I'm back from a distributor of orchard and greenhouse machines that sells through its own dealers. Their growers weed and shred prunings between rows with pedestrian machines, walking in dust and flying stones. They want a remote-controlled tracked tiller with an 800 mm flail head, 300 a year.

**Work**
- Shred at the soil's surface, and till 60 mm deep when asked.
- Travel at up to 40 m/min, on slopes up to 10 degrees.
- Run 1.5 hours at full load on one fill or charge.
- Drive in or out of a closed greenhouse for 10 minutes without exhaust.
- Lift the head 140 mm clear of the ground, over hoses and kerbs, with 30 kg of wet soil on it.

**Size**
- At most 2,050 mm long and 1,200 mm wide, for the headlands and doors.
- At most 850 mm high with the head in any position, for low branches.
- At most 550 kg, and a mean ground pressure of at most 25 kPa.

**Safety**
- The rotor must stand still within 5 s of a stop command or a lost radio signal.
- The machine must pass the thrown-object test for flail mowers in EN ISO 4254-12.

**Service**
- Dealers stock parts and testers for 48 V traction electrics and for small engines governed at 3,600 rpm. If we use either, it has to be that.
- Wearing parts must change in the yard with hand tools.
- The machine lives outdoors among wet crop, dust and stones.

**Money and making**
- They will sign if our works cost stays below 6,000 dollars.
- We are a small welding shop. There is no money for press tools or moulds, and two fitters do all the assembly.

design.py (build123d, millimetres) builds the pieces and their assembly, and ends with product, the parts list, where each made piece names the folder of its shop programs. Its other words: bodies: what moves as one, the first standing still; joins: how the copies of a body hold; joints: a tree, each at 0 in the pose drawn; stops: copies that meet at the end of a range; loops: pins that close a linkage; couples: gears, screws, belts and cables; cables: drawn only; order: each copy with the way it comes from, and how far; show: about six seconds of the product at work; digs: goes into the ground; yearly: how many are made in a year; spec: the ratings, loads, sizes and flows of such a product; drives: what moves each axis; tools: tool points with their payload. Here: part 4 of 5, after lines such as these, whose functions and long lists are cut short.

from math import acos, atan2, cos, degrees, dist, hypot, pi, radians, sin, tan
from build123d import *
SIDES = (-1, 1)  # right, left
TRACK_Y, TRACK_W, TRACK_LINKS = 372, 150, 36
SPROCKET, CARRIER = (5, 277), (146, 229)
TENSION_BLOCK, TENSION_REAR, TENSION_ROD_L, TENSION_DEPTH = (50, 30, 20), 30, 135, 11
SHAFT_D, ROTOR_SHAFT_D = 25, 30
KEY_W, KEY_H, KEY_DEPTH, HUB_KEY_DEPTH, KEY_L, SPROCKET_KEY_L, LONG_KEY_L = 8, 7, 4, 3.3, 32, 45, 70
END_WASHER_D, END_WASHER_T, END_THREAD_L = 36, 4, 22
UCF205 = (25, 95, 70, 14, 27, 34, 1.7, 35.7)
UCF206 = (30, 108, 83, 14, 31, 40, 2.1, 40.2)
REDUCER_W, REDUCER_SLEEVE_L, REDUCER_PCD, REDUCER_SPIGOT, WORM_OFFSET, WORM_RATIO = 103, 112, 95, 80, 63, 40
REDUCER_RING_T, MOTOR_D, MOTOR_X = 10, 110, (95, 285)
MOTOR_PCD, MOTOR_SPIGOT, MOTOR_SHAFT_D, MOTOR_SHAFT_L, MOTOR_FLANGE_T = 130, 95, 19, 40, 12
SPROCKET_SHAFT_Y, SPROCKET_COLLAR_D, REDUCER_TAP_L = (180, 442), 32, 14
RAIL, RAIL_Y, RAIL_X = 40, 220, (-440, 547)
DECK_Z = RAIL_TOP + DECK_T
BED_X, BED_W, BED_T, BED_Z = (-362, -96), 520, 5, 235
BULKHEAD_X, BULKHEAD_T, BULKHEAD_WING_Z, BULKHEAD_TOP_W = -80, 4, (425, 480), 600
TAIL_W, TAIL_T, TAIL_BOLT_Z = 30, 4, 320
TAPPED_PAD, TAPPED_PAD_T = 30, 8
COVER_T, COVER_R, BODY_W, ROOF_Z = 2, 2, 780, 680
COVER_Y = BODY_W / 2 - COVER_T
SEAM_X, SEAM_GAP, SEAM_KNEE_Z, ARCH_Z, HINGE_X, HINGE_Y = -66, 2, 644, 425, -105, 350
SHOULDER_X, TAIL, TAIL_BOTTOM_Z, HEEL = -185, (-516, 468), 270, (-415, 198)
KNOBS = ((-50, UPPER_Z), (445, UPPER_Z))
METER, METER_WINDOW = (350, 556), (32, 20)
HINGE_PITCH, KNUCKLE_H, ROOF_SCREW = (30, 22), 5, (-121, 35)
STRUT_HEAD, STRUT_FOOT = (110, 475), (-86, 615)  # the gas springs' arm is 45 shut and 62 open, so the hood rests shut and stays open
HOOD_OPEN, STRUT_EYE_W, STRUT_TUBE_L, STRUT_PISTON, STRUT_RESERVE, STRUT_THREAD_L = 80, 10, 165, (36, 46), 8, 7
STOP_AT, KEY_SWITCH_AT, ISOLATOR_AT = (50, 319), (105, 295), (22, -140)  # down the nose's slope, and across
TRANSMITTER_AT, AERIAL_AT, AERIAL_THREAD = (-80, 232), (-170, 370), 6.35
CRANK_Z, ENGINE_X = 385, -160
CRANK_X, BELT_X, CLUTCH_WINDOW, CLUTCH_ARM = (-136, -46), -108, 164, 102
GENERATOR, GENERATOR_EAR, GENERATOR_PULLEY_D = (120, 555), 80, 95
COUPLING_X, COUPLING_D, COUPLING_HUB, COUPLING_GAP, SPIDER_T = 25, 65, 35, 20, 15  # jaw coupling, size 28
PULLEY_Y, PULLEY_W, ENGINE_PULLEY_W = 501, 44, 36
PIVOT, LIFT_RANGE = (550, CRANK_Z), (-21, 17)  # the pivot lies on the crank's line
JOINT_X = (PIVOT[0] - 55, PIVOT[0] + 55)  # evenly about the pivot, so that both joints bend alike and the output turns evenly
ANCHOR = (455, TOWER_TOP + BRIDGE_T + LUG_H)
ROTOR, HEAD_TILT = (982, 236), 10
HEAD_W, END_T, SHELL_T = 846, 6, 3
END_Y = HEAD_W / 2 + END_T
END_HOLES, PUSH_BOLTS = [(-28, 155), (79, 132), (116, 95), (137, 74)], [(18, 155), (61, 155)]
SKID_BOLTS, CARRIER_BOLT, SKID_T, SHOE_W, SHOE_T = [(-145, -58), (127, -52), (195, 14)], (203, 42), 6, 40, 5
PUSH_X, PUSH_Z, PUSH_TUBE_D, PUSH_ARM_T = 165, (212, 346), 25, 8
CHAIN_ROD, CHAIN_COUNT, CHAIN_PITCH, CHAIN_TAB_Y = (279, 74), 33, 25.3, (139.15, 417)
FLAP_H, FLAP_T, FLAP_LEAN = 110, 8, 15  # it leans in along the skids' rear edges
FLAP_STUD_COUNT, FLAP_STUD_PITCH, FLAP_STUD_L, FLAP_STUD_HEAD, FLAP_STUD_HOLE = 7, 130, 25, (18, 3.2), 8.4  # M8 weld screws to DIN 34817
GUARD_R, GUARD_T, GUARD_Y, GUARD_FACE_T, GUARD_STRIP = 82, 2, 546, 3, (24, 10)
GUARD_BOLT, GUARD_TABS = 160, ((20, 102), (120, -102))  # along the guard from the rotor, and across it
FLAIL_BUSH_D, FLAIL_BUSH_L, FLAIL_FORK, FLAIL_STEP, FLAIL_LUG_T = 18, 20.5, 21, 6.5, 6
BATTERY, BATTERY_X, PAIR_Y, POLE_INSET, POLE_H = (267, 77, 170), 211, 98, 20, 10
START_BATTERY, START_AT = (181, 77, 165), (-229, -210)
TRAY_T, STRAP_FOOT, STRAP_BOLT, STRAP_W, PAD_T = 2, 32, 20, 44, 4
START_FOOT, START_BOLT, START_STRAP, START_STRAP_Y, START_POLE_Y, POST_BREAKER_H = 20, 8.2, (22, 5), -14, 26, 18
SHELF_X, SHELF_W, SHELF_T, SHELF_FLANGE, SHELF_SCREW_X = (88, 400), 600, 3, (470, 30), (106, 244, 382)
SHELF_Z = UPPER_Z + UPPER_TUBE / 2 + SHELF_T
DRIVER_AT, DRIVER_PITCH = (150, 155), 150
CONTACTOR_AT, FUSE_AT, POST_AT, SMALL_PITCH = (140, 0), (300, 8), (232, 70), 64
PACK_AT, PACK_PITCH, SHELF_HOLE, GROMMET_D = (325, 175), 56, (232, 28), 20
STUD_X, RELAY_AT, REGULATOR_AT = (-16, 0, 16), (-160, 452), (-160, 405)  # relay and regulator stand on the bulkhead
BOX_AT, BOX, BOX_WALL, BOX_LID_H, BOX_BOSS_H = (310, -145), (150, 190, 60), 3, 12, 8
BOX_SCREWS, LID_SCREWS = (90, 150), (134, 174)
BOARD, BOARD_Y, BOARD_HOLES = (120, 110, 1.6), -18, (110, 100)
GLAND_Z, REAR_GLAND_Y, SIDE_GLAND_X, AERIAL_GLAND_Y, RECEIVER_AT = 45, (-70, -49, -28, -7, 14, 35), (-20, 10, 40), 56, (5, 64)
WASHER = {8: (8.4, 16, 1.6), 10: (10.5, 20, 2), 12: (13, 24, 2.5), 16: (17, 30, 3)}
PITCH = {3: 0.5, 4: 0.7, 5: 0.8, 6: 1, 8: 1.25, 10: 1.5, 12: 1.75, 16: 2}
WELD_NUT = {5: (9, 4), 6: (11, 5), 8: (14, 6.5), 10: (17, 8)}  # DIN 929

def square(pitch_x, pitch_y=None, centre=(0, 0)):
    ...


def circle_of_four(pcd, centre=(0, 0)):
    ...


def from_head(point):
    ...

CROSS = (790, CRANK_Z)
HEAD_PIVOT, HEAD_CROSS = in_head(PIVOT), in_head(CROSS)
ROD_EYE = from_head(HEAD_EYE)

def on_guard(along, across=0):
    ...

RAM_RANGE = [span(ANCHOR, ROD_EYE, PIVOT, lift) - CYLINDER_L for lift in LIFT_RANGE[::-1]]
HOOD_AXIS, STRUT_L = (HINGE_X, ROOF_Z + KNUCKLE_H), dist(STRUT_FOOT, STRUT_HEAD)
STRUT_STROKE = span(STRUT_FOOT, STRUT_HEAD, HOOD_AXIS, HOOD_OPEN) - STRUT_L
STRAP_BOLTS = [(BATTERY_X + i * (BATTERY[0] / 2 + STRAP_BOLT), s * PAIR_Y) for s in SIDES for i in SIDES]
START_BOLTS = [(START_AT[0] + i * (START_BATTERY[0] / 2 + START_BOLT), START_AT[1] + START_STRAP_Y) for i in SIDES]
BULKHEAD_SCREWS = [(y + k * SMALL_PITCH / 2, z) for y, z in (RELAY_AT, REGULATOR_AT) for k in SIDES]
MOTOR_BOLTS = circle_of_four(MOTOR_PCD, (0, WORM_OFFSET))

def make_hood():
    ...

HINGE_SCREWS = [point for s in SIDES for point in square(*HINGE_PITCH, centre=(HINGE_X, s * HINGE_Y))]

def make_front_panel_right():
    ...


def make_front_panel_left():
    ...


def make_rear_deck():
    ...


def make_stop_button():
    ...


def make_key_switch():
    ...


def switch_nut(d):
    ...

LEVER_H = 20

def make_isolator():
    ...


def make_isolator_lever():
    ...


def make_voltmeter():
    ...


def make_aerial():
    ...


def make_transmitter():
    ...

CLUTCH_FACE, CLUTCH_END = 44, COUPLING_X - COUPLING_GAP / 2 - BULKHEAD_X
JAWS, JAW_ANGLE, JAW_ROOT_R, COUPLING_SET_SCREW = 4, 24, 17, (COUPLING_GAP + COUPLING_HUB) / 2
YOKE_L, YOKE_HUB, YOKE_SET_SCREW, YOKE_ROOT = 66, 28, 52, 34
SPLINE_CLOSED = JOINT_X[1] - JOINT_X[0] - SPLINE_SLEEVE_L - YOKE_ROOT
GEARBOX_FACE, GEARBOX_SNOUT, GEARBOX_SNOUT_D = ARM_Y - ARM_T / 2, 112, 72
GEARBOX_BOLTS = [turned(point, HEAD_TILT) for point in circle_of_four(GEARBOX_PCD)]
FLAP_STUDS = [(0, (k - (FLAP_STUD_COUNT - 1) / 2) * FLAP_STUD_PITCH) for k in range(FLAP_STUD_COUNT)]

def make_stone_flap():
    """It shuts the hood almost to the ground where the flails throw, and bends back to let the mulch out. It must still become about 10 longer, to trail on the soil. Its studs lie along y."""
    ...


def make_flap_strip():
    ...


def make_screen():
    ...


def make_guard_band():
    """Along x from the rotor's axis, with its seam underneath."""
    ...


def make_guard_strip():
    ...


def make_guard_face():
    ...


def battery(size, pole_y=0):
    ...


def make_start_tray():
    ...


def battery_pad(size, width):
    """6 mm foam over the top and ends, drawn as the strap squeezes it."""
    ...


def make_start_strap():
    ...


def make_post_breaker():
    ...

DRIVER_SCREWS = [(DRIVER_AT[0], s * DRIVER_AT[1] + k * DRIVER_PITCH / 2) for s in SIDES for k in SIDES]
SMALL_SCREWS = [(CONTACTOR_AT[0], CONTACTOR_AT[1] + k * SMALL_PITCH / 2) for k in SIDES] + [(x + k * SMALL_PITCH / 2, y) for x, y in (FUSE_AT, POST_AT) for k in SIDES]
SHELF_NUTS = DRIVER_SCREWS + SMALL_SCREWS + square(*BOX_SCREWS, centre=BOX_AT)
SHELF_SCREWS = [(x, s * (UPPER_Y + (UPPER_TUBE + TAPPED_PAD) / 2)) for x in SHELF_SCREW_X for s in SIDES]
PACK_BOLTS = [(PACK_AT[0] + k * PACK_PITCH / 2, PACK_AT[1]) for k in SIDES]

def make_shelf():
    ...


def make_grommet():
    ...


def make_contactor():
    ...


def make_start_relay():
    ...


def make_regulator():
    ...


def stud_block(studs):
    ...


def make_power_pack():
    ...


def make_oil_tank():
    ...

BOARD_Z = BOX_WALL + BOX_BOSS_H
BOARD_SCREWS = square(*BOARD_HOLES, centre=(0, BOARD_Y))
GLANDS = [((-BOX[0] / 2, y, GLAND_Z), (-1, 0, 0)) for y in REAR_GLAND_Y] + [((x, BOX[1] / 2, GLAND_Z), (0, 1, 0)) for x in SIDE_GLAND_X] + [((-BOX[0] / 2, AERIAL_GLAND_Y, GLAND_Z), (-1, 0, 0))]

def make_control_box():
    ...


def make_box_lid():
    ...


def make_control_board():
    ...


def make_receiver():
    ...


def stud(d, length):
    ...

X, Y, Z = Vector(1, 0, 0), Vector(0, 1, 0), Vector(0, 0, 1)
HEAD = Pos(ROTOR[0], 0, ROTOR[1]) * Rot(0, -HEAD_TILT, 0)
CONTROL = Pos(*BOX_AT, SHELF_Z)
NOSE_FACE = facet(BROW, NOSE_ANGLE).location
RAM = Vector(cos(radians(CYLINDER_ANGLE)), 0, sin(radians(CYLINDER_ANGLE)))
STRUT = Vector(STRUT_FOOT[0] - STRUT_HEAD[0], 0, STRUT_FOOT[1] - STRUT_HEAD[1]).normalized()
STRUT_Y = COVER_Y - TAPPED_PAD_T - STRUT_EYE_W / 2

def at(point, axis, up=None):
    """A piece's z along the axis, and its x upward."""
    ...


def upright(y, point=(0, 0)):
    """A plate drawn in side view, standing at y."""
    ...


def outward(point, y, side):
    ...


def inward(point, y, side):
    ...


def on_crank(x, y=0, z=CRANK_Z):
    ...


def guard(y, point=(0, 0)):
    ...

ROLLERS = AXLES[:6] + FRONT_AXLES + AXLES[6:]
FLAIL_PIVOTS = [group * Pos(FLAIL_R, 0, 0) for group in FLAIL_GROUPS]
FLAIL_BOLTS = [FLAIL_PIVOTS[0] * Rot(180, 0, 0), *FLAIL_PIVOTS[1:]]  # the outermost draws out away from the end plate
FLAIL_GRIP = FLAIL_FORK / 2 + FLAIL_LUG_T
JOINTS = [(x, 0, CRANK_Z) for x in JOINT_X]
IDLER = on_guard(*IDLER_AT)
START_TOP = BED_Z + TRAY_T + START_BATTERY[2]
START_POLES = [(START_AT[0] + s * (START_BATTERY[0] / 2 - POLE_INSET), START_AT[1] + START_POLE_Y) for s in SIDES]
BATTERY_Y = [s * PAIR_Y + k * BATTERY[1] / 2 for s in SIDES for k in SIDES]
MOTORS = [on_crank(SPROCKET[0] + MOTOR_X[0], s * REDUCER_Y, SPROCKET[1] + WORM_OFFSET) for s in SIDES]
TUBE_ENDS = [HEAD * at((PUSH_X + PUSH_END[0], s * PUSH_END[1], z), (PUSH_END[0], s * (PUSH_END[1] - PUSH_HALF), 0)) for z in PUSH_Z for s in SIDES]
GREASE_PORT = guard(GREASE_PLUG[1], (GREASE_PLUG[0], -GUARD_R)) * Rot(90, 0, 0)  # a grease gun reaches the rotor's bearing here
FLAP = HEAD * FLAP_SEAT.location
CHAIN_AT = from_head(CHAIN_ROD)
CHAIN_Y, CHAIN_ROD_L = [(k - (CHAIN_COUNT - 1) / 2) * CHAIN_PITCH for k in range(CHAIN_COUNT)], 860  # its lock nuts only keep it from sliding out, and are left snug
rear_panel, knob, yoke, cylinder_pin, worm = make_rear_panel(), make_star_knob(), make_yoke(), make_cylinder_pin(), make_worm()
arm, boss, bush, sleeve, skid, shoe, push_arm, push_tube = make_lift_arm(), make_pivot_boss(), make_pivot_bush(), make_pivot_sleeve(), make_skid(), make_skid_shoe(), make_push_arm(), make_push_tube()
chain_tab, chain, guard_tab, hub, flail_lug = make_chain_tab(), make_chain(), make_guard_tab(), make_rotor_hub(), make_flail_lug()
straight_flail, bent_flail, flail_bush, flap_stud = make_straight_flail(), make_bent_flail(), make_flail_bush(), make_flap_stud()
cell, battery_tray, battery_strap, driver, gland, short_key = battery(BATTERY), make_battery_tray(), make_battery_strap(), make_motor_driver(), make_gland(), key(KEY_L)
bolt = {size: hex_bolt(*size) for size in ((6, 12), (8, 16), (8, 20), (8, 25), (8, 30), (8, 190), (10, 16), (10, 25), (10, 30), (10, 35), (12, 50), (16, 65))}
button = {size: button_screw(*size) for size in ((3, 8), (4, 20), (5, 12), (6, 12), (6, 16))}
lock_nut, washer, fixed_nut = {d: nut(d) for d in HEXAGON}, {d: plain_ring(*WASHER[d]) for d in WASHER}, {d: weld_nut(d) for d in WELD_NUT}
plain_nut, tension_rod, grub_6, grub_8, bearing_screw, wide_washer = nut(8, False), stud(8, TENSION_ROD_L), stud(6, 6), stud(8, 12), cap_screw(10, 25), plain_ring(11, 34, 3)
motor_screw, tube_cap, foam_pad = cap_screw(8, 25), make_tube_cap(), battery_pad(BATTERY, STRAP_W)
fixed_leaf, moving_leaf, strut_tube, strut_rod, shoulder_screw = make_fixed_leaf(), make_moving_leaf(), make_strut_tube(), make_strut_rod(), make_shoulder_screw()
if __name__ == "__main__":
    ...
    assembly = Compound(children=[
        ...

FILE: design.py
        *[pivot * Rot(flip, 0, 0) * Pos(0, 0, FLAIL_STEP) * bent_flail for pivot in FLAIL_PIVOTS for flip in (0, 180)],  # Bent flail
        *[pivot * Pos(0, 0, -FLAIL_BUSH_L / 2) * flail_bush for pivot in FLAIL_PIVOTS],  # Flail bush
        *[pivot * Pos(0, 0, FLAIL_GRIP) * bolt[12, 50] for pivot in FLAIL_BOLTS],  # Flail bolt
        *[pivot * at((0, 0, -FLAIL_GRIP), -Z) * lock_nut[12] for pivot in FLAIL_BOLTS],  # Flail nut
        guard((END_Y + GUARD_Y) / 2) * make_guard_band(),  # Guard band-1
        guard(GUARD_Y - GUARD_STRIP[1] / 2) * make_guard_strip(),  # Guard strip-1
        GREASE_PORT * at((0, 0, -GUARD_T), -Z) * fixed_nut[6],  # Grease plug nut-1
        GREASE_PORT * bolt[6, 12],  # Grease plug, nylon patch-1
        *[guard(END_Y + GUARD_FACE_T / 2, (along, -across)) * Rot(0, 0, 180 * (across > 0)) * guard_tab for along, across in GUARD_TABS],  # Guard tab
        *[HEAD * outward(on_guard(*tab), END_Y + GUARD_FACE_T, 1) * bolt[8, 20] for tab in GUARD_TABS],  # Guard tab bolt, thread lock
        guard(GUARD_Y + GUARD_FACE_T / 2) * make_guard_face(),  # Guard face-1
        *[HEAD * outward(p, GUARD_Y + GUARD_FACE_T, 1) * wide_washer for p in ((0, 0), HEAD_CROSS)],  # Guard washer
        *[HEAD * outward(p, GUARD_Y + GUARD_FACE_T + 3, 1) * bolt[10, 16] for p in ((0, 0), HEAD_CROSS)],  # Guard bolt, thread lock
        HEAD * outward(on_guard(GUARD_BOLT), GUARD_Y + GUARD_FACE_T, 1) * bolt[8, 16],  # Guard middle bolt, thread lock-1
        *[HEAD * upright(s * (END_Y + SKID_T / 2)) * skid for s in SIDES],  # Skid
        *[HEAD * upright(s * (END_Y + SKID_T / 2)) * shoe for s in SIDES],  # Skid shoe
        *[HEAD * outward(p, END_Y + SKID_T, s) * washer[10] for s in SIDES for p in SKID_BOLTS],  # Skid washer
        *[HEAD * outward(p, END_Y + SKID_T + WASHER[10][2], s) * bolt[10, 30] for s in SIDES for p in SKID_BOLTS],  # Skid bolt
        *[HEAD * inward(p, HEAD_W / 2, s) * lock_nut[10] for s in SIDES for p in SKID_BOLTS],  # Skid nut
        *[HEAD * upright(s * (END_Y + PUSH_ARM_T / 2)) * push_arm for s in SIDES],  # Push arm
        *[HEAD * Pos(PUSH_X, 0, z) * push_tube for z in PUSH_Z],  # Push tube
        *[place * tube_cap for place in TUBE_ENDS],  # Tube cap
        HEAD * at((PUSH_X + PUSH_TUBE_D / 2, 0, sum(PUSH_Z) / 2), X, Y) * make_screen(),  # Screen-1
        *[HEAD * outward(p, END_Y + PUSH_ARM_T, s) * washer[10] for s in SIDES for p in PUSH_BOLTS],  # Push bar washer
        *[HEAD * outward(p, END_Y + PUSH_ARM_T + WASHER[10][2], s) * bolt[10, 30] for s in SIDES for p in PUSH_BOLTS],  # Push bar bolt
        *[HEAD * inward(p, HEAD_W / 2, s) * lock_nut[10] for s in SIDES for p in PUSH_BOLTS],  # Push bar nut
        *[Pos(CHAIN_AT[0], y, CHAIN_AT[1]) * chain for y in CHAIN_Y],  # Curtain chain
        outward(CHAIN_AT, CHAIN_ROD_L / 2, 1) * stud(6, CHAIN_ROD_L),  # Chain rod-1
        *[outward(CHAIN_AT, CHAIN_TAB_Y[1] + SHELL_T / 2, s) * lock_nut[6] for s in SIDES],  # Chain rod nut
        *[FLAP * Pos(*p, -SHELL_T) * Rot(180, 0, 0) * flap_stud for p in FLAP_STUDS],  # Flap stud
        FLAP * make_stone_flap(),  # Stone flap-1
        FLAP * Pos(0, 0, FLAP_T) * make_flap_strip(),  # Flap strip-1
        *[FLAP * Pos(*p, FLAP_T + SHELL_T) * lock_nut[8] for p in FLAP_STUDS],  # Flap nut

        *[Pos(BATTERY_X, s * PAIR_Y, DECK_Z) * battery_tray for s in SIDES],  # Battery tray
        *[Pos(BATTERY_X, y, DECK_Z + TRAY_T) * cell for y in BATTERY_Y],  # Battery
        *[Pos(BATTERY_X, s * PAIR_Y, DECK_Z + TRAY_T) * foam_pad for s in SIDES],  # Battery pad
        *[Pos(BATTERY_X, s * PAIR_Y, DECK_Z + TRAY_T) * battery_strap for s in SIDES],  # Battery strap
        Pos(*START_AT, BED_Z) * make_start_tray(),  # Start battery tray-1
        Pos(*START_AT, BED_Z + TRAY_T) * battery(START_BATTERY, START_POLE_Y),  # Start battery-1
        Pos(*START_POLES[0], START_TOP) * make_post_breaker(),  # Post breaker-1
        Pos(START_AT[0], START_AT[1] + START_STRAP_Y, BED_Z + TRAY_T) * battery_pad(START_BATTERY, START_STRAP[0]),  # Start battery pad-1
        Pos(START_AT[0], START_AT[1] + START_STRAP_Y, START_TOP + PAD_T) * make_start_strap(),  # Start battery strap-1
        *[Pos(*p, DECK_Z + 2 * TRAY_T) * bolt[8, 20] for p in STRAP_BOLTS],  # Strap bolt, thread lock
        *[Pos(*p, START_TOP + PAD_T + START_STRAP[1]) * bolt[8, 190] for p in START_BOLTS],  # Start battery bolt, nylon patch
        Pos(0, 0, SHELF_Z) * make_shelf(),  # Shelf-1
        *[at((*p, SHELF_Z - SHELF_T), -Z) * fixed_nut[5] for p in SHELF_NUTS],  # Shelf nut
        Pos(*SHELF_HOLE, SHELF_Z) * make_grommet(),  # Grommet-1
        *[Pos(*p, SHELF_Z) * button[6, 12] for p in SHELF_SCREWS],  # Shelf screw, thread lock
        *[Pos(DRIVER_AT[0], s * DRIVER_AT[1], SHELF_Z) * Rot(0, 0, 90) * driver for s in SIDES],  # Motor driver
        Pos(*CONTACTOR_AT, SHELF_Z) * Rot(0, 0, 90) * make_contactor(),  # Contactor-1
        Pos(*FUSE_AT, SHELF_Z) * stud_block(STUD_X),  # Main fuse-1
        Pos(*POST_AT, SHELF_Z) * stud_block(STUD_X),  # Minus bar-1
        *[Pos(*p, SHELF_Z + 3) * button[5, 12] for p in DRIVER_SCREWS + SMALL_SCREWS],  # Equipment screw, thread lock
        at((BULKHEAD_X, *RELAY_AT), X, Y) * make_start_relay(),  # Start relay-1
        at((BULKHEAD_X, *REGULATOR_AT), X, Y) * make_regulator(),  # Charge regulator-1
        *[on_crank(BULKHEAD_X + 3, *p) * button[5, 12] for p in BULKHEAD_SCREWS],  # Bulkhead screw, thread lock
        *[CONTROL * Pos(*p, BOX_WALL) * button[5, 12] for p in square(*BOX_SCREWS)],  # Control box screw, nylon patch
        Pos(*PACK_AT, SHELF_Z) * make_power_pack(),  # Hydraulic pack-1
        Pos(*PACK_AT, SHELF_Z) * make_oil_tank(),  # Oil tank-1
        *[at((*p, SHELF_Z - SHELF_T), -Z) * bolt[8, 20] for p in PACK_BOLTS],  # Pack bolt, thread lock
        CONTROL * make_control_box(),  # Control box-1
        CONTROL * Pos(0, BOARD_Y, BOARD_Z) * make_control_board(),  # Control board-1
        *[CONTROL * Pos(*p, BOARD_Z + BOARD[2]) * button[3, 8] for p in BOARD_SCREWS],  # Board screw
        CONTROL * Pos(*RECEIVER_AT, BOX_WALL) * make_receiver(),  # Radio receiver-1
        *[CONTROL * at(point, way) * gland for point, way in GLANDS],  # Cable gland
        CONTROL * Pos(0, 0, BOX[2]) * make_box_lid(),  # Control box lid-1
        *[CONTROL * Pos(*p, BOX[2] + BOX_LID_H) * button[4, 20] for p in square(*LID_SCREWS)],  # Lid screw

        Location() * make_hood(),  # Hood-1
        upright(-COVER_Y - COVER_T / 2) * make_front_panel_right(),  # Front panel right-1
        upright(COVER_Y + COVER_T / 2) * make_front_panel_left(),  # Front panel left-1
        Location() * make_rear_deck(),  # Rear deck-1
        *[upright(s * (COVER_Y + COVER_T / 2)) * rear_panel for s in SIDES],  # Rear panel
        *[Pos(HINGE_X, s * HINGE_Y, ROOF_Z) * fixed_leaf for s in SIDES],  # Hinge fixed leaf
        *[Pos(HINGE_X, s * HINGE_Y, ROOF_Z) * moving_leaf for s in SIDES],  # Hinge moving leaf
        *[at((STRUT_HEAD[0], s * STRUT_Y, STRUT_HEAD[1]), STRUT, Y.cross(STRUT)) * strut_tube for s in SIDES],  # Gas spring tube
        *[at((STRUT_FOOT[0], s * STRUT_Y, STRUT_FOOT[1]), STRUT, Y.cross(STRUT)) * strut_rod for s in SIDES],  # Gas spring rod
        *[inward(p, COVER_Y - TAPPED_PAD_T, s) * shoulder_screw for p in (STRUT_FOOT, STRUT_HEAD) for s in SIDES],  # Gas spring screw, thread lock
        *[Pos(*p, ROOF_Z + 2) * button[5, 12] for p in HINGE_SCREWS],  # Hinge screw
        *[at((*p, ROOF_Z - COVER_T), -Z) * lock_nut[5] for p in HINGE_SCREWS],  # Hinge nut
        *[outward(p, BODY_W / 2, s) * knob for s in SIDES for p in KNOBS],  # Star knob
        *[Pos(ROOF_SCREW[0], s * ROOF_SCREW[1], ROOF_Z) * button[6, 16] for s in SIDES],  # Roof screw, thread lock
        *[at((TAIL[0], s * RAIL_Y, TAIL_BOLT_Z), -X) * bolt[8, 20] for s in SIDES],  # Tail bolt, thread lock
        NOSE_FACE * Pos(*STOP_AT) * make_stop_button(),  # Stop button-1
        NOSE_FACE * at((*STOP_AT, -COVER_T), -Z) * switch_nut(22),  # Stop button nut-1
        NOSE_FACE * Pos(*KEY_SWITCH_AT) * make_key_switch(),  # Key switch-1
        NOSE_FACE * at((*KEY_SWITCH_AT, -COVER_T), -Z) * switch_nut(19),  # Key switch nut-1
        NOSE_FACE * Pos(*ISOLATOR_AT) * make_isolator(),  # Battery isolator-1
        NOSE_FACE * at((ISOLATOR_AT[0], ISOLATOR_AT[1] - 25, LEVER_H), -Y) * make_isolator_lever(),  # Isolator lever-1
        *[NOSE_FACE * at((ISOLATOR_AT[0], ISOLATOR_AT[1] + s * 15, -COVER_T), -Z) * button[5, 12] for s in SIDES],  # Isolator screw, thread lock
        outward(METER, BODY_W / 2, 1) * make_voltmeter(),  # Voltmeter-1
        Pos(*AERIAL_AT, ROOF_Z) * make_aerial(),  # Aerial-1
        at((*AERIAL_AT, ROOF_Z - COVER_T), -Z) * switch_nut(AERIAL_THREAD),  # Aerial nut-1
        Pos(*TRANSMITTER_AT, ROOF_Z) * make_transmitter(),  # Transmitter-1
    ])


# ---------------------------------------------------------------- the product

GREY, BLACK, ZINC = "#4b5254 paint", "#17181a paint", "zinc steel"
S235, DC01, C45 = "mild steel S235", "steel DC01", "steel C45"
MADE = {
    (S235, BLACK): ["Cross tube", "Front cross tube", "Tower bearer", "Shaft guard", "Wrap ring", "Rail", "Deck", "Engine bed", "Bed rib", "Bulkhead", "Tapped pad", "Bearing plate", "Front tube", "Tube plug", "Upper rail",
                    "Bridge", "Cylinder lug", "Tail bracket", "Belly pan", "Tension lug", "Tension block", "Lift arm", "Pivot boss", "Shaft tube", "Rotor tube", "Rotor hub",
                    "Flail lug", "Guard strip", "Guard tab", "Guard face", "Skid", "Skid shoe", "Push arm", "Push tube", "Screen", "Shelf", "Start battery strap", "Flap strip"],
    ("structural steel S355", BLACK): ["Inner track plate", "Tower"],
    (S235, GREY): ["Front plate", "Outer track plate right", "Outer track plate left", "Rotor hood", "End plate right", "End plate left", "Chain carrier", "Chain tab"],
    (S235, ZINC): ["Axle spacer", "Sprocket spacer", "End washer", "Reducer ring"],
    (DC01, GREY): ["Hood", "Front panel right", "Front panel left", "Rear deck", "Rear panel", "Hood saddle"],
    (DC01, BLACK): ["Guard band", "Battery tray", "Battery strap", "Start battery tray", "Riser saddle"],
    (C45, ZINC): ["Axle", "Front axle", "Pivot sleeve", "Cylinder pin"],
    (C45, "blackened steel"): ["Sprocket shaft", "Drive shaft", "Cross shaft", "Driven stub", "Idle stub", "Flail bush"],  # phosphated, like the pulleys
    (C45, BLACK): ["Straight flail", "Bent flail"],
    ("cast iron", "#a6aaac paint"): ["Roller", "Carrier roller"],
    ("ductile iron", BLACK): ["Sprocket"],
    ("cast iron", "blackened steel"): ["Engine pulley", "Drive pulley", "Rotor pulley"],
    ("phosphor bronze", "bronze"): ["Pivot bush"],
    ("FR4", "green plastic"): ["Control board"],
    ("rubber EPDM", "black rubber"): ["Stone flap"],
}
STANDARD = {
    "ISO4017 M6x12": ["Pan rear bolt, thread lock", "Grease plug, nylon patch"], "ISO4017 M8x16": ["Guard middle bolt, thread lock"],
    "ISO4017 M8x20": ["Pan front bolt, thread lock", "End bolt, thread lock", "Lip bolt", "Guard tab bolt, thread lock", "Strap bolt, thread lock", "Pack bolt, thread lock", "Tail bolt, thread lock"],
    "ISO4017 M8x25": ["Gearbox bolt, thread lock"], "ISO4017 M8x30": ["Reducer bolt, thread lock", "Generator bolt"], "ISO4017 M8x190": ["Start battery bolt, nylon patch"], "ISO4017 M10x16": ["Guard bolt, thread lock"],
    "ISO4017 M10x30": ["Head bearing bolt, thread lock", "Skid bolt", "Push bar bolt"], "ISO4017 M10x35": ["Sprocket bearing bolt", "Engine bolt"],
    "ISO4017 M12x50": ["Flail bolt"], "ISO4017 M10x25": ["Carrier bolt"], "ISO4017 M10x55": ["Tensioner bolt, thread lock"], "ISO4017 M16x65": ["Pivot bolt"],
    "ISO4762 M8x25": ["Clutch screw, thread lock", "Motor screw, thread lock"], "ISO4762 M10x25": ["Shaft bearing screw, thread lock"],
    "ISO7380 M3x8": ["Board screw"], "ISO7380 M4x20": ["Lid screw"],
    "ISO7380 M5x12": ["Equipment screw, thread lock", "Bulkhead screw, thread lock", "Control box screw, nylon patch", "Hinge screw", "Isolator screw, thread lock"],
    "ISO7380 M6x12": ["Shelf screw, thread lock"], "ISO7380 M6x16": ["Roof screw, thread lock"],
    "ISO4026 M6x6": ["Bearing set screw"], "ISO4026 M8x12": ["Drive set screw, thread lock", "Pulley set screw, thread lock"], "ISO4026 M8x10": ["Hub set screw, thread lock"],
    f"ROD M8x{TENSION_ROD_L}": ["Tension screw"], f"ROD M6x{CHAIN_ROD_L}": ["Chain rod"], "ISO4032 M8": ["Tension nut"],
    "ISO7040 M5": ["Hinge nut"], "ISO7040 M6": ["Chain rod nut"], "ISO7040 M8": ["Generator nut", "Lip nut", "Flap nut"], "ISO7040 M10": ["Sprocket bearing nut", "Engine nut", "Skid nut", "Carrier nut", "Push bar nut"],
    "ISO7040 M12": ["Flail nut"], "ISO7040 M16": ["Axle nut", "Front axle nut", "Pivot nut"],
    "ISO7089 M10": ["Skid washer", "Carrier washer", "Push bar washer"], "ISO7089 M16": ["Axle washer", "Pivot washer"],
    "BEARING 6204": ["Roller bearing 2RS inner ring", "Roller bearing 2RS outer ring"], "GLAND M12": ["Cable gland"],
}
YELLOW_ZINC = ["Head bearing bolt, thread lock", "Carrier bolt", "Carrier washer", "Grease plug, nylon patch", "Skid bolt", "Skid washer", "Push bar bolt", "Push bar washer", "Sprocket bearing bolt", "Guard bolt, thread lock", "Guard tab bolt, thread lock", "Guard middle bolt, thread lock"]
FINISHES = dict.fromkeys(YELLOW_ZINC, "brass") | {"Cable gland": "black plastic"}


def thread(d, start, end, male=False, pitch=None):
    return {"male": male, "d": d, "pitch": pitch or PITCH[d], "from": list(start), "to": list(end)}


def bought(name, material, finish, grams, *threads, **more):
    return {"bought": name, "material": material, "finish": finish, "grams": grams, **({"threads": list(threads)} if threads else {}), **more}


def bearing_thread(size):
    return thread(6, (size[5] / 2, 0, size[7] - 4.5), (size[0] / 2, 0, size[7] - 4.5))


MOTOR, REDUCER = "brushless motor 48 V 800 W, 110 frame, 3000 rpm, with Hall sensor encoder and 4 N m spring brake", "worm reducer NMRV063 40:1, 25 hollow output"
DIESEL = "air-cooled diesel engine 192F, 8.6 kW at 3600 rpm, with 12 V starter, charging coil and fuel valve"  # it turns anticlockwise, seen from its output end
CLEANER = "oil-bath air cleaner with hose clip"
GENERATOR_UNIT, CLUTCH = "generator 56 V 70 A with regulator and pulley, battery current limited by a clip-on sensor", "electromagnetic PTO clutch-brake 12 V 36 W, 80 N m, with 8 N m spring brake"
CARDAN, GEARBOX = "telescopic double cardan shaft with needle bearings, 110 between joints, 25 bores", "bevel gearbox 1:1, 25 hollow output, 11 kW, bevel wheel on the flange side"
CYLINDER = "double-acting hydraulic cylinder 40/25, 90 stroke, 160 bar"
# The pump lifts the head and its weight lowers it; with the lowering valve held open, the head floats on its skids
PACK = "hydraulic power pack 48 V 500 W, 100 bar, 1 l/min, with starter, raise and lower seat valves, throttle and relief valve"
JAW_COUPLING = "jaw coupling size 28, 95 N m, bores 30 and 25"
ISOLATOR, ENCLOSURE, IDLER_UNIT = "battery isolator switch 60 V 150 A", "ABS enclosure 190 x 150 x 72, IP65, with vent", "automatic belt tensioner, 20 N m spring, with 76 x 40 flat idler on sealed ball bearings"
HINGE, GAS_SPRING = "butt hinge 46 x 40", "gas spring 250 N, 100 stroke, 330 extended, damped, with eyes"
WELD_NUTS = {"Deck nut": 8, "Bed nut": 8, "Knob nut": 8, "Roof nut": 6, "Bulkhead nut": 5, "Tensioner nut": 10, "Grease plug nut": 6, "Tail nut": 8, "Pan nut": 8, "Head bearing nut": 10, "Guard nut": 8, "Shelf nut": 5}

pieces = {name: {"folder": name.lower().replace(" ", "_"), "material": material, "finish": finish} for (material, finish), names in MADE.items() for name in names}
pieces |= {name: {"bought": size, "finish": FINISHES.get(name, ZINC)} for size, names in STANDARD.items() for name in names}
pieces |= {name: pieces[name] | {"material": "bolt steel 23MnB4"} for name in YELLOW_ZINC}
pieces |= {name: bought(f"weld nut DIN 929 M{d}", S235, BLACK, {5: 2, 6: 3, 8: 6, 10: 10}[d], thread(d, (0, 0, 0), (0, 0, WELD_NUT[d][1]))) for name, d in WELD_NUTS.items()}
pieces |= {name: bought(f"parallel key DIN 6885 A 8 x 7 x {KEY_L}", C45, "steel", 13) for name in ("Drive key", "Cross shaft key", "Rotor key")}
pieces |= {name: bought(f"shoulder screw 8 x 10, M6 x {STRUT_THREAD_L}", "alloy steel 42CrMo4", "blackened steel", 10, thread(6, (0, 0, 0), (0, 0, -STRUT_THREAD_L), True))
           for name in ("Gas spring screw, thread lock", "Clutch arm screw, thread lock")}
pieces |= {
    "Sprocket key": bought(f"parallel key DIN 6885 A 8 x 7 x {SPROCKET_KEY_L}", C45, "steel", 19),
    "Crank key": bought(f"parallel key DIN 6885 A 8 x 7 x {LONG_KEY_L}", C45, "steel", 30),
    "Reducer case": bought(REDUCER, "aluminium A380", "#2b2e31 paint", 3800, *[thread(8, (x, s * REDUCER_W / 2, z), (x, s * (REDUCER_W / 2 - REDUCER_TAP_L), z)) for x, z in circle_of_four(REDUCER_PCD) for s in SIDES],
                           *[thread(8, (MOTOR_X[0], y, z), (MOTOR_X[0] - MOTOR_FLANGE_T, y, z)) for y, z in MOTOR_BOLTS]),
    "Worm wheel": bought(REDUCER, "phosphor bronze", "bronze", 1800),
    "Worm": bought(REDUCER, "case-hardening steel 16MnCr5", "steel", 600),
    "Motor stator": bought(MOTOR, "aluminium 6061-T6", "#2b2e31 paint", 4400),
    "Motor rotor": bought(MOTOR, C45, "steel", 2300),
    "Shaft bearing housing": bought("flange bearing UCF205", "cast iron", "#17402c paint", 690),
    "Shaft bearing insert": bought("flange bearing UCF205", "bearing steel 100Cr6", "blackened steel", 110, bearing_thread(UCF205)),
    "Rotor bearing housing": bought("flange bearing UCF206", "cast iron", "#17402c paint", 950),
    "Rotor bearing insert": bought("flange bearing UCF206", "bearing steel 100Cr6", "blackened steel", 160, bearing_thread(UCF206)),
    "Bearing cap": bought("end cap for UCF206", "PP", "black plastic", 15),
    "Rubber track": bought(f"rubber track {TRACK_W} x 60 x {TRACK_LINKS} with steel cores", "rubber", "black rubber", 12500),
    "Engine block": bought(DIESEL, "aluminium A380", "#8c8f90 paint", 26000),
    "Fan cowl": bought(DIESEL, DC01, BLACK, 2500),
    "Fuel tank": bought(DIESEL, DC01, "#0d4a3c paint", 6200),  # with 5.5 l of fuel
    "Tank cap": bought(DIESEL, "PA6", "black plastic", 60),

    "Muffler": bought(DIESEL, DC01, BLACK, 2200),
    "Exhaust shield": bought(DIESEL, "stainless steel 304", "stainless steel", 290),
    "Crankshaft": bought(DIESEL, "alloy steel 42CrMo4", "steel", 16000, thread(8, (0, 0, CRANK_X[1] - ENGINE_X), (0, 0, CRANK_X[1] - ENGINE_X - END_THREAD_L))),
    "Air cleaner": bought(CLEANER, DC01, BLACK, 1100),
    "Dust bowl": bought(CLEANER, "PC", "#9a9c98 plastic", 80),
    "Rain cap": bought(CLEANER, "PP", "black plastic", 120),
    "Generator housing": bought(GENERATOR_UNIT, "aluminium A380", "aluminium", 4200),
    "Generator rotor": bought(GENERATOR_UNIT, C45, "steel", 2800),
    "Generator belt": bought("cogged V-belt AX 28, matched pair", "rubber CR", "black rubber", 75),
    "Generator washer": bought("large washer ISO 7093 M8", S235, ZINC, 6),
    "Rotor belt": bought("ribbed belt 10 PK 900", "rubber EPDM", "black rubber", 170),
    "Clutch field": bought(CLUTCH, S235, ZINC, 2300),
    "Clutch hub": bought(CLUTCH, C45, "steel", 2100),
    "Clutch armature": bought(CLUTCH, C45, "steel", 1500),
    "Rear coupling hub": bought(JAW_COUPLING, "ductile iron", "blackened steel", 760, thread(8, (0, COUPLING_D / 2, COUPLING_SET_SCREW), (0, ROTOR_SHAFT_D / 2, COUPLING_SET_SCREW))),
    "Front coupling hub": bought(JAW_COUPLING, "ductile iron", "blackened steel", 820, thread(8, (0, COUPLING_D / 2, COUPLING_SET_SCREW), (0, SHAFT_D / 2, COUPLING_SET_SCREW))),
    "Coupling spider": bought(JAW_COUPLING, "TPU", "#d8801e plastic", 25),
    "Slip yoke": bought(CARDAN, C45, "blackened steel", 380),
    "Stub yoke": bought(CARDAN, C45, "blackened steel", 330),
    "Yoke": bought(CARDAN, C45, "blackened steel", 400, thread(8, (-22, 0, YOKE_SET_SCREW), (-SHAFT_D / 2, 0, YOKE_SET_SCREW))),
    "Joint cross": bought(CARDAN, "case-hardening steel 16MnCr5", "steel", 170),
    "Gearbox case": bought(GEARBOX, "cast iron", BLACK, 4500, *[thread(8, (x, GEARBOX_FACE, z), (x, GEARBOX_FACE - 18, z)) for x, z in GEARBOX_BOLTS]),
    "Gearbox input": bought(GEARBOX, "case-hardening steel 16MnCr5", "steel", 1000),
    "Gearbox output": bought(GEARBOX, "case-hardening steel 16MnCr5", "steel", 800),
    "Joint guard": bought("PTO guard cone for a 72 snout, with band clip", "HDPE", "black plastic", 75),
    "Belt tensioner": bought(IDLER_UNIT, "aluminium A380", "aluminium", 520),
    "Arm cap": bought("snap-in plug for a 56 hole", "LDPE", "#17402c plastic", 12),
    "Idler": bought(IDLER_UNIT, C45, ZINC, 600),
    "Cylinder barrel": bought(CYLINDER, S235, BLACK, 2100),
    "Cylinder rod": bought(CYLINDER, C45, "chrome", 950),
    "Guard washer": bought("large washer ISO 7094 M10", S235, ZINC, 19),
    "Curtain chain": bought("link chain 5 x 26, five links", S235, ZINC, 59),
    "Flap stud": bought(f"weld screw DIN 34817 M8 x {FLAP_STUD_L}", S235, GREY, 15, thread(8, (0, 0, 0), (0, 0, -FLAP_STUD_L), True)),
    "Battery": bought("sealed lead-acid battery 12 V 32 Ah", "ABS", "#2c3a30 plastic", 9600),
    "Start battery": bought("sealed lead-acid starting battery 12 V 20 Ah", "ABS", "black plastic", 6000),
    "Post breaker": bought("booted battery clamp with a 15 A self-resetting breaker on its tap", "PBT-GF30", "#b01822 plastic", 60),
    "Tube cap": bought("ribbed plug for 25 tube", "LDPE", "black plastic", 3),
    "Battery pad": bought("self-adhesive EPDM foam strip 6 x 44", "foam", "black rubber", 16),
    "Start battery pad": bought("self-adhesive EPDM foam strip 6 x 22", "foam", "black rubber", 6),
    "Grommet": bought("cable grommet for a 20 hole", "rubber EPDM", "black rubber", 2),
    "Motor driver": bought("brushless motor driver 48 V 50 A with brake output", "aluminium 6061-T6", "aluminium", 550),
    "Contactor": bought("contactor 60 V 100 A, coil 12 V 4 W", "PBT-GF30", "black plastic", 350),
    "Main fuse": bought("twin bolt-down fuse holder with two 80 A 58 V fuses on a common stud", "PBT-GF30", "black plastic", 110),
    "Start relay": bought("start relay 12 V 40 A, coil 80 ohm, in a sealed socket with a 30 A fuse", "PBT-GF30", "black plastic", 70),
    "Charge regulator": bought("regulator-rectifier 12 V 10 A for a flywheel coil", "aluminium A380", "aluminium", 130),
    "Aerial": bought("2.4 GHz stub aerial with SMA bulkhead jack", "PC", "black plastic", 8, thread(AERIAL_THREAD, (0, 0, 0), (0, 0, -9), True, 25.4 / 36)),
    "Aerial nut": bought("panel nut 1/4-36", "brass C360", "brass", 3, thread(AERIAL_THREAD, (0, 0, 0), (0, 0, 5), pitch=25.4 / 36)),
    "Minus bar": bought("three-stud terminal bar 150 A", "PBT-GF30", "black plastic", 90),
    "Hydraulic pack": bought(PACK, "aluminium 6061-T6", "aluminium", 5200, *[thread(8, (s * PACK_PITCH / 2, 0, 0), (s * PACK_PITCH / 2, 0, 18)) for s in SIDES]),
    "Oil tank": bought("power pack tank 0.8 l with band clip", "HDPE", "#b8603a plastic", 900),
    "Control box": bought(ENCLOSURE, "ABS", "light grey plastic", 260, *[thread(4, (*p, BOX[2]), (*p, BOX[2] - 12)) for p in square(*LID_SCREWS)],
                          *[thread(3, (*p, BOARD_Z), (*p, BOX_WALL)) for p in BOARD_SCREWS], *[thread(12, p, Vector(p) - Vector(way) * BOX_WALL, pitch=1.5) for p, way in GLANDS]),
    "Control box lid": bought("lid with gasket for the 190 x 150 enclosure", "ABS", "light grey plastic", 110),
    "Radio receiver": bought("2.4 GHz ten-channel radio receiver 5 V with failsafe", "ABS", "black plastic", 20),
    "Hinge fixed leaf": bought(HINGE, "stainless steel 304", "blackened steel", 26),
    "Hinge moving leaf": bought(HINGE, "stainless steel 304", "blackened steel", 17),
    "Gas spring tube": bought(GAS_SPRING, S235, BLACK, 140),
    "Gas spring rod": bought(GAS_SPRING, C45, "blackened steel", 110),
    "Star knob": bought("star knob 58 with M8 x 16 stud", "PA6-GF30", "black plastic", 45, thread(8, (0, 0, 0), (0, 0, -16), True)),
    "Stop button": bought("latching emergency stop button 22 mm, 10 A", "PA6", "#2a2a30 plastic", 45, thread(22, (0, 0, 0), (0, 0, -12), True, 1)),
    "Stop button nut": bought("panel nut M22 x 1", "brass C360", ZINC, 10, thread(22, (0, 0, 0), (0, 0, 5), pitch=1)),
    "Key switch": bought("key switch 19 mm, 12 V 15 A", "zinc", "chrome", 60, thread(19, (0, 0, 0), (0, 0, -12), True, 1)),
    "Key switch nut": bought("panel nut M19 x 1", "brass C360", ZINC, 8, thread(19, (0, 0, 0), (0, 0, 5), pitch=1)),
    "Battery isolator": bought(ISOLATOR, "zinc", ZINC, 280, *[thread(5, (0, s * 15, 0), (0, s * 15, 12)) for s in SIDES]),
    "Isolator lever": bought(ISOLATOR, "PA6", "#a01824 plastic", 110),
    "Voltmeter": bought("snap-in panel voltmeter 100 V, with a 1 A fuse in its lead", "ABS", "black plastic", 12),
    "Transmitter": bought("twin-stick radio transmitter 2.4 GHz", "ABS", "#b4b6b6 plastic", 600),
}


def copies(name, *numbers):
    return [f"{name}-{n}" for n in numbers]


def first(count, name):
    return copies(name, *range(1, count + 1))


def one(*names):
    return [f"{name}-1" for name in names]


def xyz(point, y=0):
    return [point[0], y, point[1]]


def joint(name, on, point, axis, **more):
    """A hinge that moves the body of its own name, unless more says otherwise."""
    return {"name": name, "type": "hinge", "on": on, "moves": name, "at": list(point), "axis": list(axis), **more}


def put(names, way=None, travel=None, **more):
    step = {"put": [names] if isinstance(names, str) else names, **more}
    return step | {"from": list(way), "travel": travel} if way is not None else step


def group(name, steps, way=None, travel=None, **more):
    return [{"group": name, "steps": steps}, put("@" + name, way, travel, **more)]


def path(*moves):
    return [list(move) for move in moves]


TRAY_EDGE_Y = PAIR_Y - BATTERY[1] - 2  # a tray is tilted about this edge, to pass the shaft guard
UP, AHEAD = (Vector(0, 0, 0) + (HEAD * Pos(way)).position - HEAD.position for way in (Z, X))
SIDE_NAMES = ("right", "left")
ROLLER_NAMES = first(8, "Roller") + first(2, "Carrier roller")
AXLE_NAMES = first(6, "Axle") + first(2, "Front axle") + copies("Axle", 7, 8)
ROLLER_BODIES = [f"{SIDE_NAMES[s > 0]} roller {k + 1}" for k, (_, s) in enumerate(ROLLERS)]
FLAIL_NAMES = [[f"Straight flail-{k}", *copies("Bent flail", 2 * k - 1, 2 * k)] for k in range(1, 17)]

bodies = {
    "frame": one("Deck"),
    "engine": one("Crankshaft", "Crank key", "Engine pulley", "Clutch hub", "Clutch screw, thread lock"),
    "clutch": one("Clutch armature", "Rear coupling hub", "Coupling spider", "Front coupling hub", "Drive shaft", "Yoke") + copies("Drive key", 1, 2, 4) + copies("Drive set screw, thread lock", 1, 2, 4)
    + ["Shaft bearing insert-3", "Bearing set screw-3"],
    "generator": one("Generator rotor"),
    "rear cross": ["Joint cross-1"],
    "slip yoke": one("Slip yoke"),
    "stub yoke": one("Stub yoke"),
    "front cross": ["Joint cross-2"],
    "head": one("Rotor hood", "End plate right", "End plate left", "Shaft tube", "Bearing cap", "Gearbox case", "Joint guard", "Arm cap", "Belt tensioner", "Tensioner bolt, thread lock", "Tensioner nut", "Rotor belt", "Guard band",
                "Guard strip", "Guard face", "Guard middle bolt, thread lock", "Grease plug nut", "Grease plug, nylon patch", "Screen", "Chain carrier", "Chain rod", "Stone flap", "Flap strip")
    + ["Bridge-2", "Cylinder lug-3", "Cylinder lug-4", "Cylinder pin-2", "Shaft bearing housing-4"] + copies("End washer", 7, 8) + copies("End bolt, thread lock", 7, 8)
    + [copy for name in ("Lift arm", "Pivot boss", "Pivot bush", "Guard nut", "Rotor bearing housing", "Wrap ring", "Guard tab", "Guard tab bolt, thread lock", "Guard washer", "Guard bolt, thread lock", "Skid", "Skid shoe",
                         "Push arm", "Push tube", "Chain rod nut", "Lip bolt", "Lip nut", "Carrier washer", "Carrier bolt", "Carrier nut") for copy in first(2, name)]
    + [copy for count, name in ((4, "Head bearing nut"), (12, "Head bearing bolt, thread lock"), (4, "Gearbox bolt, thread lock"), (6, "Skid washer"), (6, "Skid bolt"), (6, "Skid nut"), (4, "Push bar washer"), (4, "Push bar bolt"),
                                (4, "Push bar nut"), (4, "Tube cap"), (4, "Chain tab"), (FLAP_STUD_COUNT, "Flap stud"), (FLAP_STUD_COUNT, "Flap nut")) for copy in first(count, name)],
    "barrel": one("Cylinder barrel"),
    "ram": one("Cylinder rod"),
    "gearbox input": ["Gearbox input-1", "Yoke-2", "Drive key-3", "Drive set screw, thread lock-3"],
    "cross shaft": one("Gearbox output", "Cross shaft", "Drive pulley") + first(2, "Cross shaft key") + first(2, "Pulley set screw, thread lock")
    + ["Shaft bearing insert-4", "Bearing set screw-4", "End washer-3", "End bolt, thread lock-3"],
    "idler": one("Idler"),
    "rotor": one("Driven stub", "Idle stub", "Rotor tube", "Rotor pulley") + ["End washer-4", "End bolt, thread lock-4", "Bearing set screw-5", "Bearing set screw-6"]
    + [copy for count, name in ((3, "Rotor key"), (2, "Rotor hub"), (2, "Hub set screw, thread lock"), (2, "Rotor bearing insert"), (32, "Flail lug"), (16, "Flail bush"), (16, "Flail bolt"), (16, "Flail nut")) for copy in first(count, name)],
}
joints = [
    joint("engine", "frame", (ENGINE_X, 0, CRANK_Z), X),
    joint("generator", "frame", (BULKHEAD_X, *GENERATOR), X),
    joint("clutch", "engine", (BULKHEAD_X + CLUTCH_FACE, 0, CRANK_Z), X, holds_by=one("Clutch armature", "Clutch hub")),
    joint("rear cross", "clutch", JOINTS[0], Z),
    joint("slip yoke", "rear cross", JOINTS[0], Y),
    joint("stub yoke", "slip yoke", xyz(PIVOT), X, type="slide", range=[-SPLINE_CLOSED, 10], comes_out=True),
    joint("front cross", "stub yoke", JOINTS[1], Y),
    joint("lift", "frame", xyz(PIVOT), -Y, moves="head", range=list(LIFT_RANGE)),
    joint("barrel", "frame", xyz(ANCHOR), -Y),
    joint("ram", "barrel", xyz(ROD_EYE), RAM, type="slide", range=RAM_RANGE),
    joint("gearbox input", "head", xyz(CROSS), X),
    joint("cross shaft", "head", xyz(CROSS), -Y),
    joint("idler", "head", xyz(from_head(IDLER), PULLEY_Y), -Y),
    joint("rotor", "head", xyz(ROTOR), -Y),
]
couples = [
    {"follows": "generator", "drive": "engine", "between": ["Generator rotor-1", "Engine pulley-1"], "belt": "Generator belt-1"},
    {"follows": "cross shaft", "drive": "gearbox input", "ratio": -1, "between": ["Gearbox output-1", "Gearbox input-1"], "unit": True},  # the bottom of the rotor runs rearward
    {"follows": "rotor", "drive": "cross shaft", "between": ["Rotor pulley-1", "Drive pulley-1"], "belt": "Rotor belt-1"},
    {"follows": "idler", "drive": "cross shaft", "between": ["Idler-1", "Drive pulley-1"], "belt": "Rotor belt-1", "crossed": True},
]
drives = [
    {"joint": "engine", "by": ["Engine block-1", "Crankshaft-1"], "rated": 23, "peak": 27, "speed": 21600},
    {"joint": "ram", "by": ["Cylinder barrel-1", "Cylinder rod-1"], "rated": 7500, "peak": 7650, "speed": 20, "brake": True},  # pulling; the brake is the pack's closed seat valves
]
loops = [{"between": ["ram", "head"], "at": xyz(ROD_EYE), "axis": list(Y)}]
loops += [{"between": ["front cross", "gearbox input"], "at": [JOINT_X[1], 0, CRANK_Z + s * 24], "axis": list(Z)} for s in SIDES]
stops = [{"joint": "ram", "at": end, "between": ["Cylinder rod-1", "Cylinder barrel-1"]} for end in RAM_RANGE] + [{"joint": "stub yoke", "at": -SPLINE_CLOSED, "between": one("Stub yoke", "Slip yoke")}]
joins = []

# With its four knobs out, the hood rises on two gas springs, which hold it open
KNOB_OUT, KNOB_NAMES = 15 * 360, first(4, "Star knob")
bodies["hood"] = one("Hood", "Front panel right", "Front panel left", "Stop button", "Stop button nut", "Key switch", "Key switch nut", "Battery isolator", "Isolator lever", "Voltmeter")
bodies["hood"] += first(2, "Hinge moving leaf") + first(2, "Isolator screw, thread lock") + copies("Tapped pad", 3, 4) + first(6, "Hood saddle") + copies("Gas spring screw, thread lock", 3, 4)
bodies["hood"] += [f"Hinge {name}-{n}" for name in ("screw", "nut") for n, (x, _) in enumerate(HINGE_SCREWS, 1) if x > HINGE_X]
bodies |= {name.lower(): [name] for name in KNOB_NAMES} | {"transmitter": one("Transmitter")}
joints += [joint(name.lower(), "frame", xyz(point, s * BODY_W / 2), Y * s, type="screw", pitch=PITCH[8], range=[0, KNOB_OUT], comes_out=True)
           for name, (s, point) in zip(KNOB_NAMES, [(s, point) for s in SIDES for point in KNOBS])]
joints += [joint("transmitter", "frame", (*TRANSMITTER_AT, ROOF_Z), Z, type="slide", range=[0, 100], loose=True),
           joint("hood", "frame", xyz(HOOD_AXIS), -Y, range=[0, HOOD_OPEN], after={name.lower(): KNOB_OUT for name in KNOB_NAMES}, holds_by=one("Gas spring rod", "Gas spring tube"))]
stops += [{"joint": "hood", "at": 0, "between": one("Hood", "Bulkhead")}, {"joint": "hood", "at": HOOD_OPEN, "between": one("Gas spring rod", "Gas spring tube")}]

for n, (side, s) in enumerate(zip(SIDE_NAMES, SIDES), 1):
    strut_foot, strut = f"{side} gas spring rod", f"{side} gas spring"
    bodies |= {strut_foot: [f"Gas spring rod-{n}"], strut: [f"Gas spring tube-{n}"]}
    joints += [joint(strut_foot, "frame", xyz(STRUT_FOOT, s * STRUT_Y), -Y), joint(strut, strut_foot, xyz(STRUT_HEAD, s * STRUT_Y), -STRUT, type="slide", range=[0, STRUT_STROKE])]
    loops.append({"between": [strut, "hood"], "at": xyz(STRUT_HEAD, s * STRUT_Y), "axis": list(Y)})
    drive, motor = f"{side} track", f"{side} motor"
    bodies[drive] = [f"{name}-{n}" for name in ("Worm wheel", "Sprocket shaft", "Sprocket", "Sprocket spacer", "End washer", "End bolt, thread lock", "Shaft bearing insert", "Bearing set screw")] + copies("Sprocket key", 2 * n - 1, 2 * n)
    bodies[motor] = [f"Motor rotor-{n}", f"Worm-{n}"]
    joints += [joint(drive, "frame", xyz(SPROCKET, s * TRACK_Y), Y), joint(motor, "frame", MOTORS[n - 1].position, X)]
    couples.append({"follows": motor, "drive": drive, "ratio": WORM_RATIO, "between": [f"Worm-{n}", f"Worm wheel-{n}"], "unit": True})
    drives.append({"joint": drive, "by": [f"Motor stator-{n}", f"Motor rotor-{n}"], "rated": 75, "peak": 190, "speed": 450, "brake": True})
for k, ((point, s), body) in enumerate(zip(ROLLERS, ROLLER_BODIES)):
    n, bearings = 1 + (s > 0), (2 * k + 1, 2 * k + 2)
    bodies[body] = [ROLLER_NAMES[k], *copies("Roller bearing 2RS outer ring", *bearings)]
    joints.append(joint(body, "frame", xyz(point, s * TRACK_Y), Y))
    couples.append({"follows": body, "drive": f"{SIDE_NAMES[n - 1]} track", "between": [ROLLER_NAMES[k], f"Sprocket-{n}"], "belt": f"Rubber track-{n}"})
    joins += [[f"Roller bearing 2RS {ring_name} ring-{b}", seat, "press"] for b in bearings for ring_name, seat in (("inner", AXLE_NAMES[k]), ("outer", ROLLER_NAMES[k]))]
for pivot, names in zip(FLAIL_PIVOTS, FLAIL_NAMES):
    for name in names:
        bodies[name.lower()] = [name]
        joints.append(joint(name.lower(), "rotor", pivot.position, Y, slack=True))
for name, y in zip(first(CHAIN_COUNT, "Curtain chain"), CHAIN_Y):
    bodies[name.lower()] = [name]
    joints.append(joint(name.lower(), "head", xyz(CHAIN_AT, y), Y, slack=True))

# MIG welds; the nuts and studs are projection welded
WELDS = [(tube, other) for tube in first(2, "Cross tube") + one("Front cross tube") for other in first(2, "Rail") + first(2, "Inner track plate")]
WELDS += [("Tower bearer-1", other) for other in first(2, "Rail") + one("Deck", "Front cross tube")] + [("Shaft guard-1", "Bearing plate-1")]
WELDS += [(name, "Engine bed-1") for name in first(2, "Bed rib")]
WELDS += [(f"Rail-{n}", other) for n in (1, 2) for other in one("Deck", "Engine bed", "Bulkhead", "Front plate") + [f"Tail bracket-{n}"]]
WELDS += [(f"Tower-{n}", other) for n in (1, 2) for other in one("Deck", "Front plate", "Bearing plate", "Front tube", "Bridge")]
WELDS += [(f"Upper rail-{n}", other) for n in (1, 2) for other in one("Bulkhead", "Front tube")] + [(plug_name, "Front tube-1") for plug_name in first(2, "Tube plug")]
WELDS += [(f"Cylinder lug-{n}", f"Bridge-{1 + (n > 2)}") for n in range(1, 5)]
WELDS += list(zip(first(4, "Tension lug"), ("Outer track plate right-1", "Inner track plate-1", "Outer track plate left-1", "Inner track plate-2")))
WELDS += [(copy, other) for count, name, other in ((4, "Deck nut", "Deck-1"), (2, "Bed nut", "Engine bed-1"), (2, "Knob nut", "Bulkhead-1"), (2, "Roof nut", "Bulkhead-1"), (4, "Bulkhead nut", "Bulkhead-1"),
                                                   (2, "Pan nut", "Belly pan-1"), (2, "Guard nut", "End plate left-1"), (4, "Chain tab", "Chain carrier-1"), (2, "Lift arm", "Rotor hood-1"), (2, "Lift arm", "Bridge-2"),
                                                   (2, "Rotor hub", "Rotor tube-1"), (32, "Flail lug", "Rotor tube-1"), (2, "Guard tab", "Guard band-1"), (2, "Push tube", "Screen-1"),
                                                   (2, "Push arm", "Push tube-1"), (2, "Push arm", "Push tube-2"), (2, "Rear panel", "Rear deck-1")) for copy in first(count, name)]
WELDS += [(f"{a}-{n}", f"{b}-{n}") for a, b in (("Tail nut", "Tail bracket"), ("Pivot boss", "Lift arm"), ("Skid", "Skid shoe")) for n in (1, 2)]
WELDS += [(name, "End plate left-1") for name in first(4, "Head bearing nut") + one("Tensioner nut")] + [("Grease plug nut-1", "Guard band-1")]
WELDS += [(f"{a} {side}-1", b) for a, b in (("End plate", "Rotor hood-1"), ("Front panel", "Hood-1")) for side in SIDE_NAMES]
WELDS += list(zip(first(13, "Tapped pad"), first(2, "Rear panel") + one("Front panel right", "Front panel left") + 3 * first(2, "Upper rail") + 2 * one("Cross tube") + one("Bulkhead")))
WELDS += [(name, "Hood-1") for name in first(6, "Hood saddle")] + [("Riser saddle-1", "Bulkhead-1")] + [(name, "Shelf-1") for name in first(len(SHELF_NUTS), "Shelf nut")]
WELDS += [("Shaft tube-1", "Lift arm-2"), ("Shaft tube-1", "End plate left-1"), ("Guard strip-1", "Guard band-1")] + [(name, "Rotor hood-1") for name in first(FLAP_STUD_COUNT, "Flap stud")]
joins += [[*pair, "weld"] for pair in WELDS]
joins += [[f"{a}-{n}", f"{b}-{n}", kind] for a, b, kind in (("Pivot bush", "Pivot boss", "press"), ("Battery pad", "Battery strap", "glue")) for n in (1, 2)]
joins += [[f"Tube cap-{n}", f"Push tube-{1 + (n > 2)}", "press"] for n in range(1, 5)]
joins += [["Bearing cap-1", "Rotor bearing housing-1", "snap"], ["Arm cap-1", "Lift arm-1", "snap"], ["Voltmeter-1", "Front panel left-1", "snap"], ["Start battery pad-1", "Start battery strap-1", "glue"]]
joins += [["Radio receiver-1", "Control box-1", "glue"]]  # foam tape
joins += [["Idle stub-1", "Rotor hub-1", "glue"], ["Driven stub-1", "Rotor hub-2", "glue"]]  # medium-strength retaining compound fills the play, so that the stubs don't fret
joins += [[*one(*pair), "clamp"] for pair in (("Air cleaner", "Engine block"), ("Oil tank", "Hydraulic pack"), ("Post breaker", "Start battery"), ("Joint guard", "Gearbox case"))]


def both_sides(name, travel, count=1, way=1):
    """The right copies from the right and the left ones from the left, or each from the middle."""
    return [put(copies(name, *range(k * count + 1, (k + 1) * count + 1)), Y * s * way, travel) for k, s in enumerate(SIDES)]


def chassis_steps():
    return [
        put(first(2, "Cross tube") + one("Front cross tube")), put(copies("Tapped pad", 11, 12), -X, 20), put(first(2, "Rail"), Z, 60), put("Tower bearer-1", Z, 60),
        *group("right inner plate", [put("Inner track plate-1"), put("Tension lug-2", Y, 30)], -Y, 60),
        *group("left inner plate", [put("Inner track plate-2"), put("Tension lug-4", -Y, 30)], Y, 60),
        *group("deck", [put("Deck-1"), put(first(4, "Deck nut"), -Z, 20)], Z, 200),
        *group("engine bed", [put("Engine bed-1"), put(first(2, "Bed nut"), -Z, 60), put(first(2, "Bed rib"), -Z, 60)], Z, 200),
        put("Front plate-1", X, 30), put(first(2, "Tower"), Z, 200), put("Bearing plate-1", Z, 200), put("Shaft guard-1", -X, 20),
        *group("front tube", [put("Front tube-1"), *both_sides("Tube plug", 20)], Z, 80),
        *group("anchor", [put("Bridge-1"), put(first(2, "Cylinder lug"), Z, 20)], Z, 30),
        *group("bulkhead", [put("Bulkhead-1"), *both_sides("Knob nut", 20, way=-1), put(first(2, "Roof nut"), -Z, 20), put(first(4, "Bulkhead nut"), -X, 20), put(["Riser saddle-1", "Tapped pad-13"], X, 20)], Z, 400),
        put(first(2, "Upper rail"), path=path((0, 0, 40), (70, 0, 0), (0, 0, 300))), put(copies("Tapped pad", *range(5, 11)), Z, 40),
        *[step for n in (1, 2) for step in group(f"tail bracket {n}", [put(f"Tail bracket-{n}"), put(f"Tail nut-{n}", X, 20)], Z, 100)],
    ]


def roller_steps(k):
    out = Y * ROLLERS[k][1]
    inner, outer = ([f"Roller bearing 2RS {name} ring-{b}" for name in ("inner", "outer")] for b in (2 * k + 1, 2 * k + 2))
    return group(ROLLER_BODIES[k], [put(ROLLER_NAMES[k]), put(inner, -out, 30), put(AXLE_NAMES[k], out, 200), put(outer, out, 90),
                                    put(f"Axle spacer-{2 * k + 1}", -out, 70), put(f"Axle spacer-{2 * k + 2}", out, 70)], out, 200)
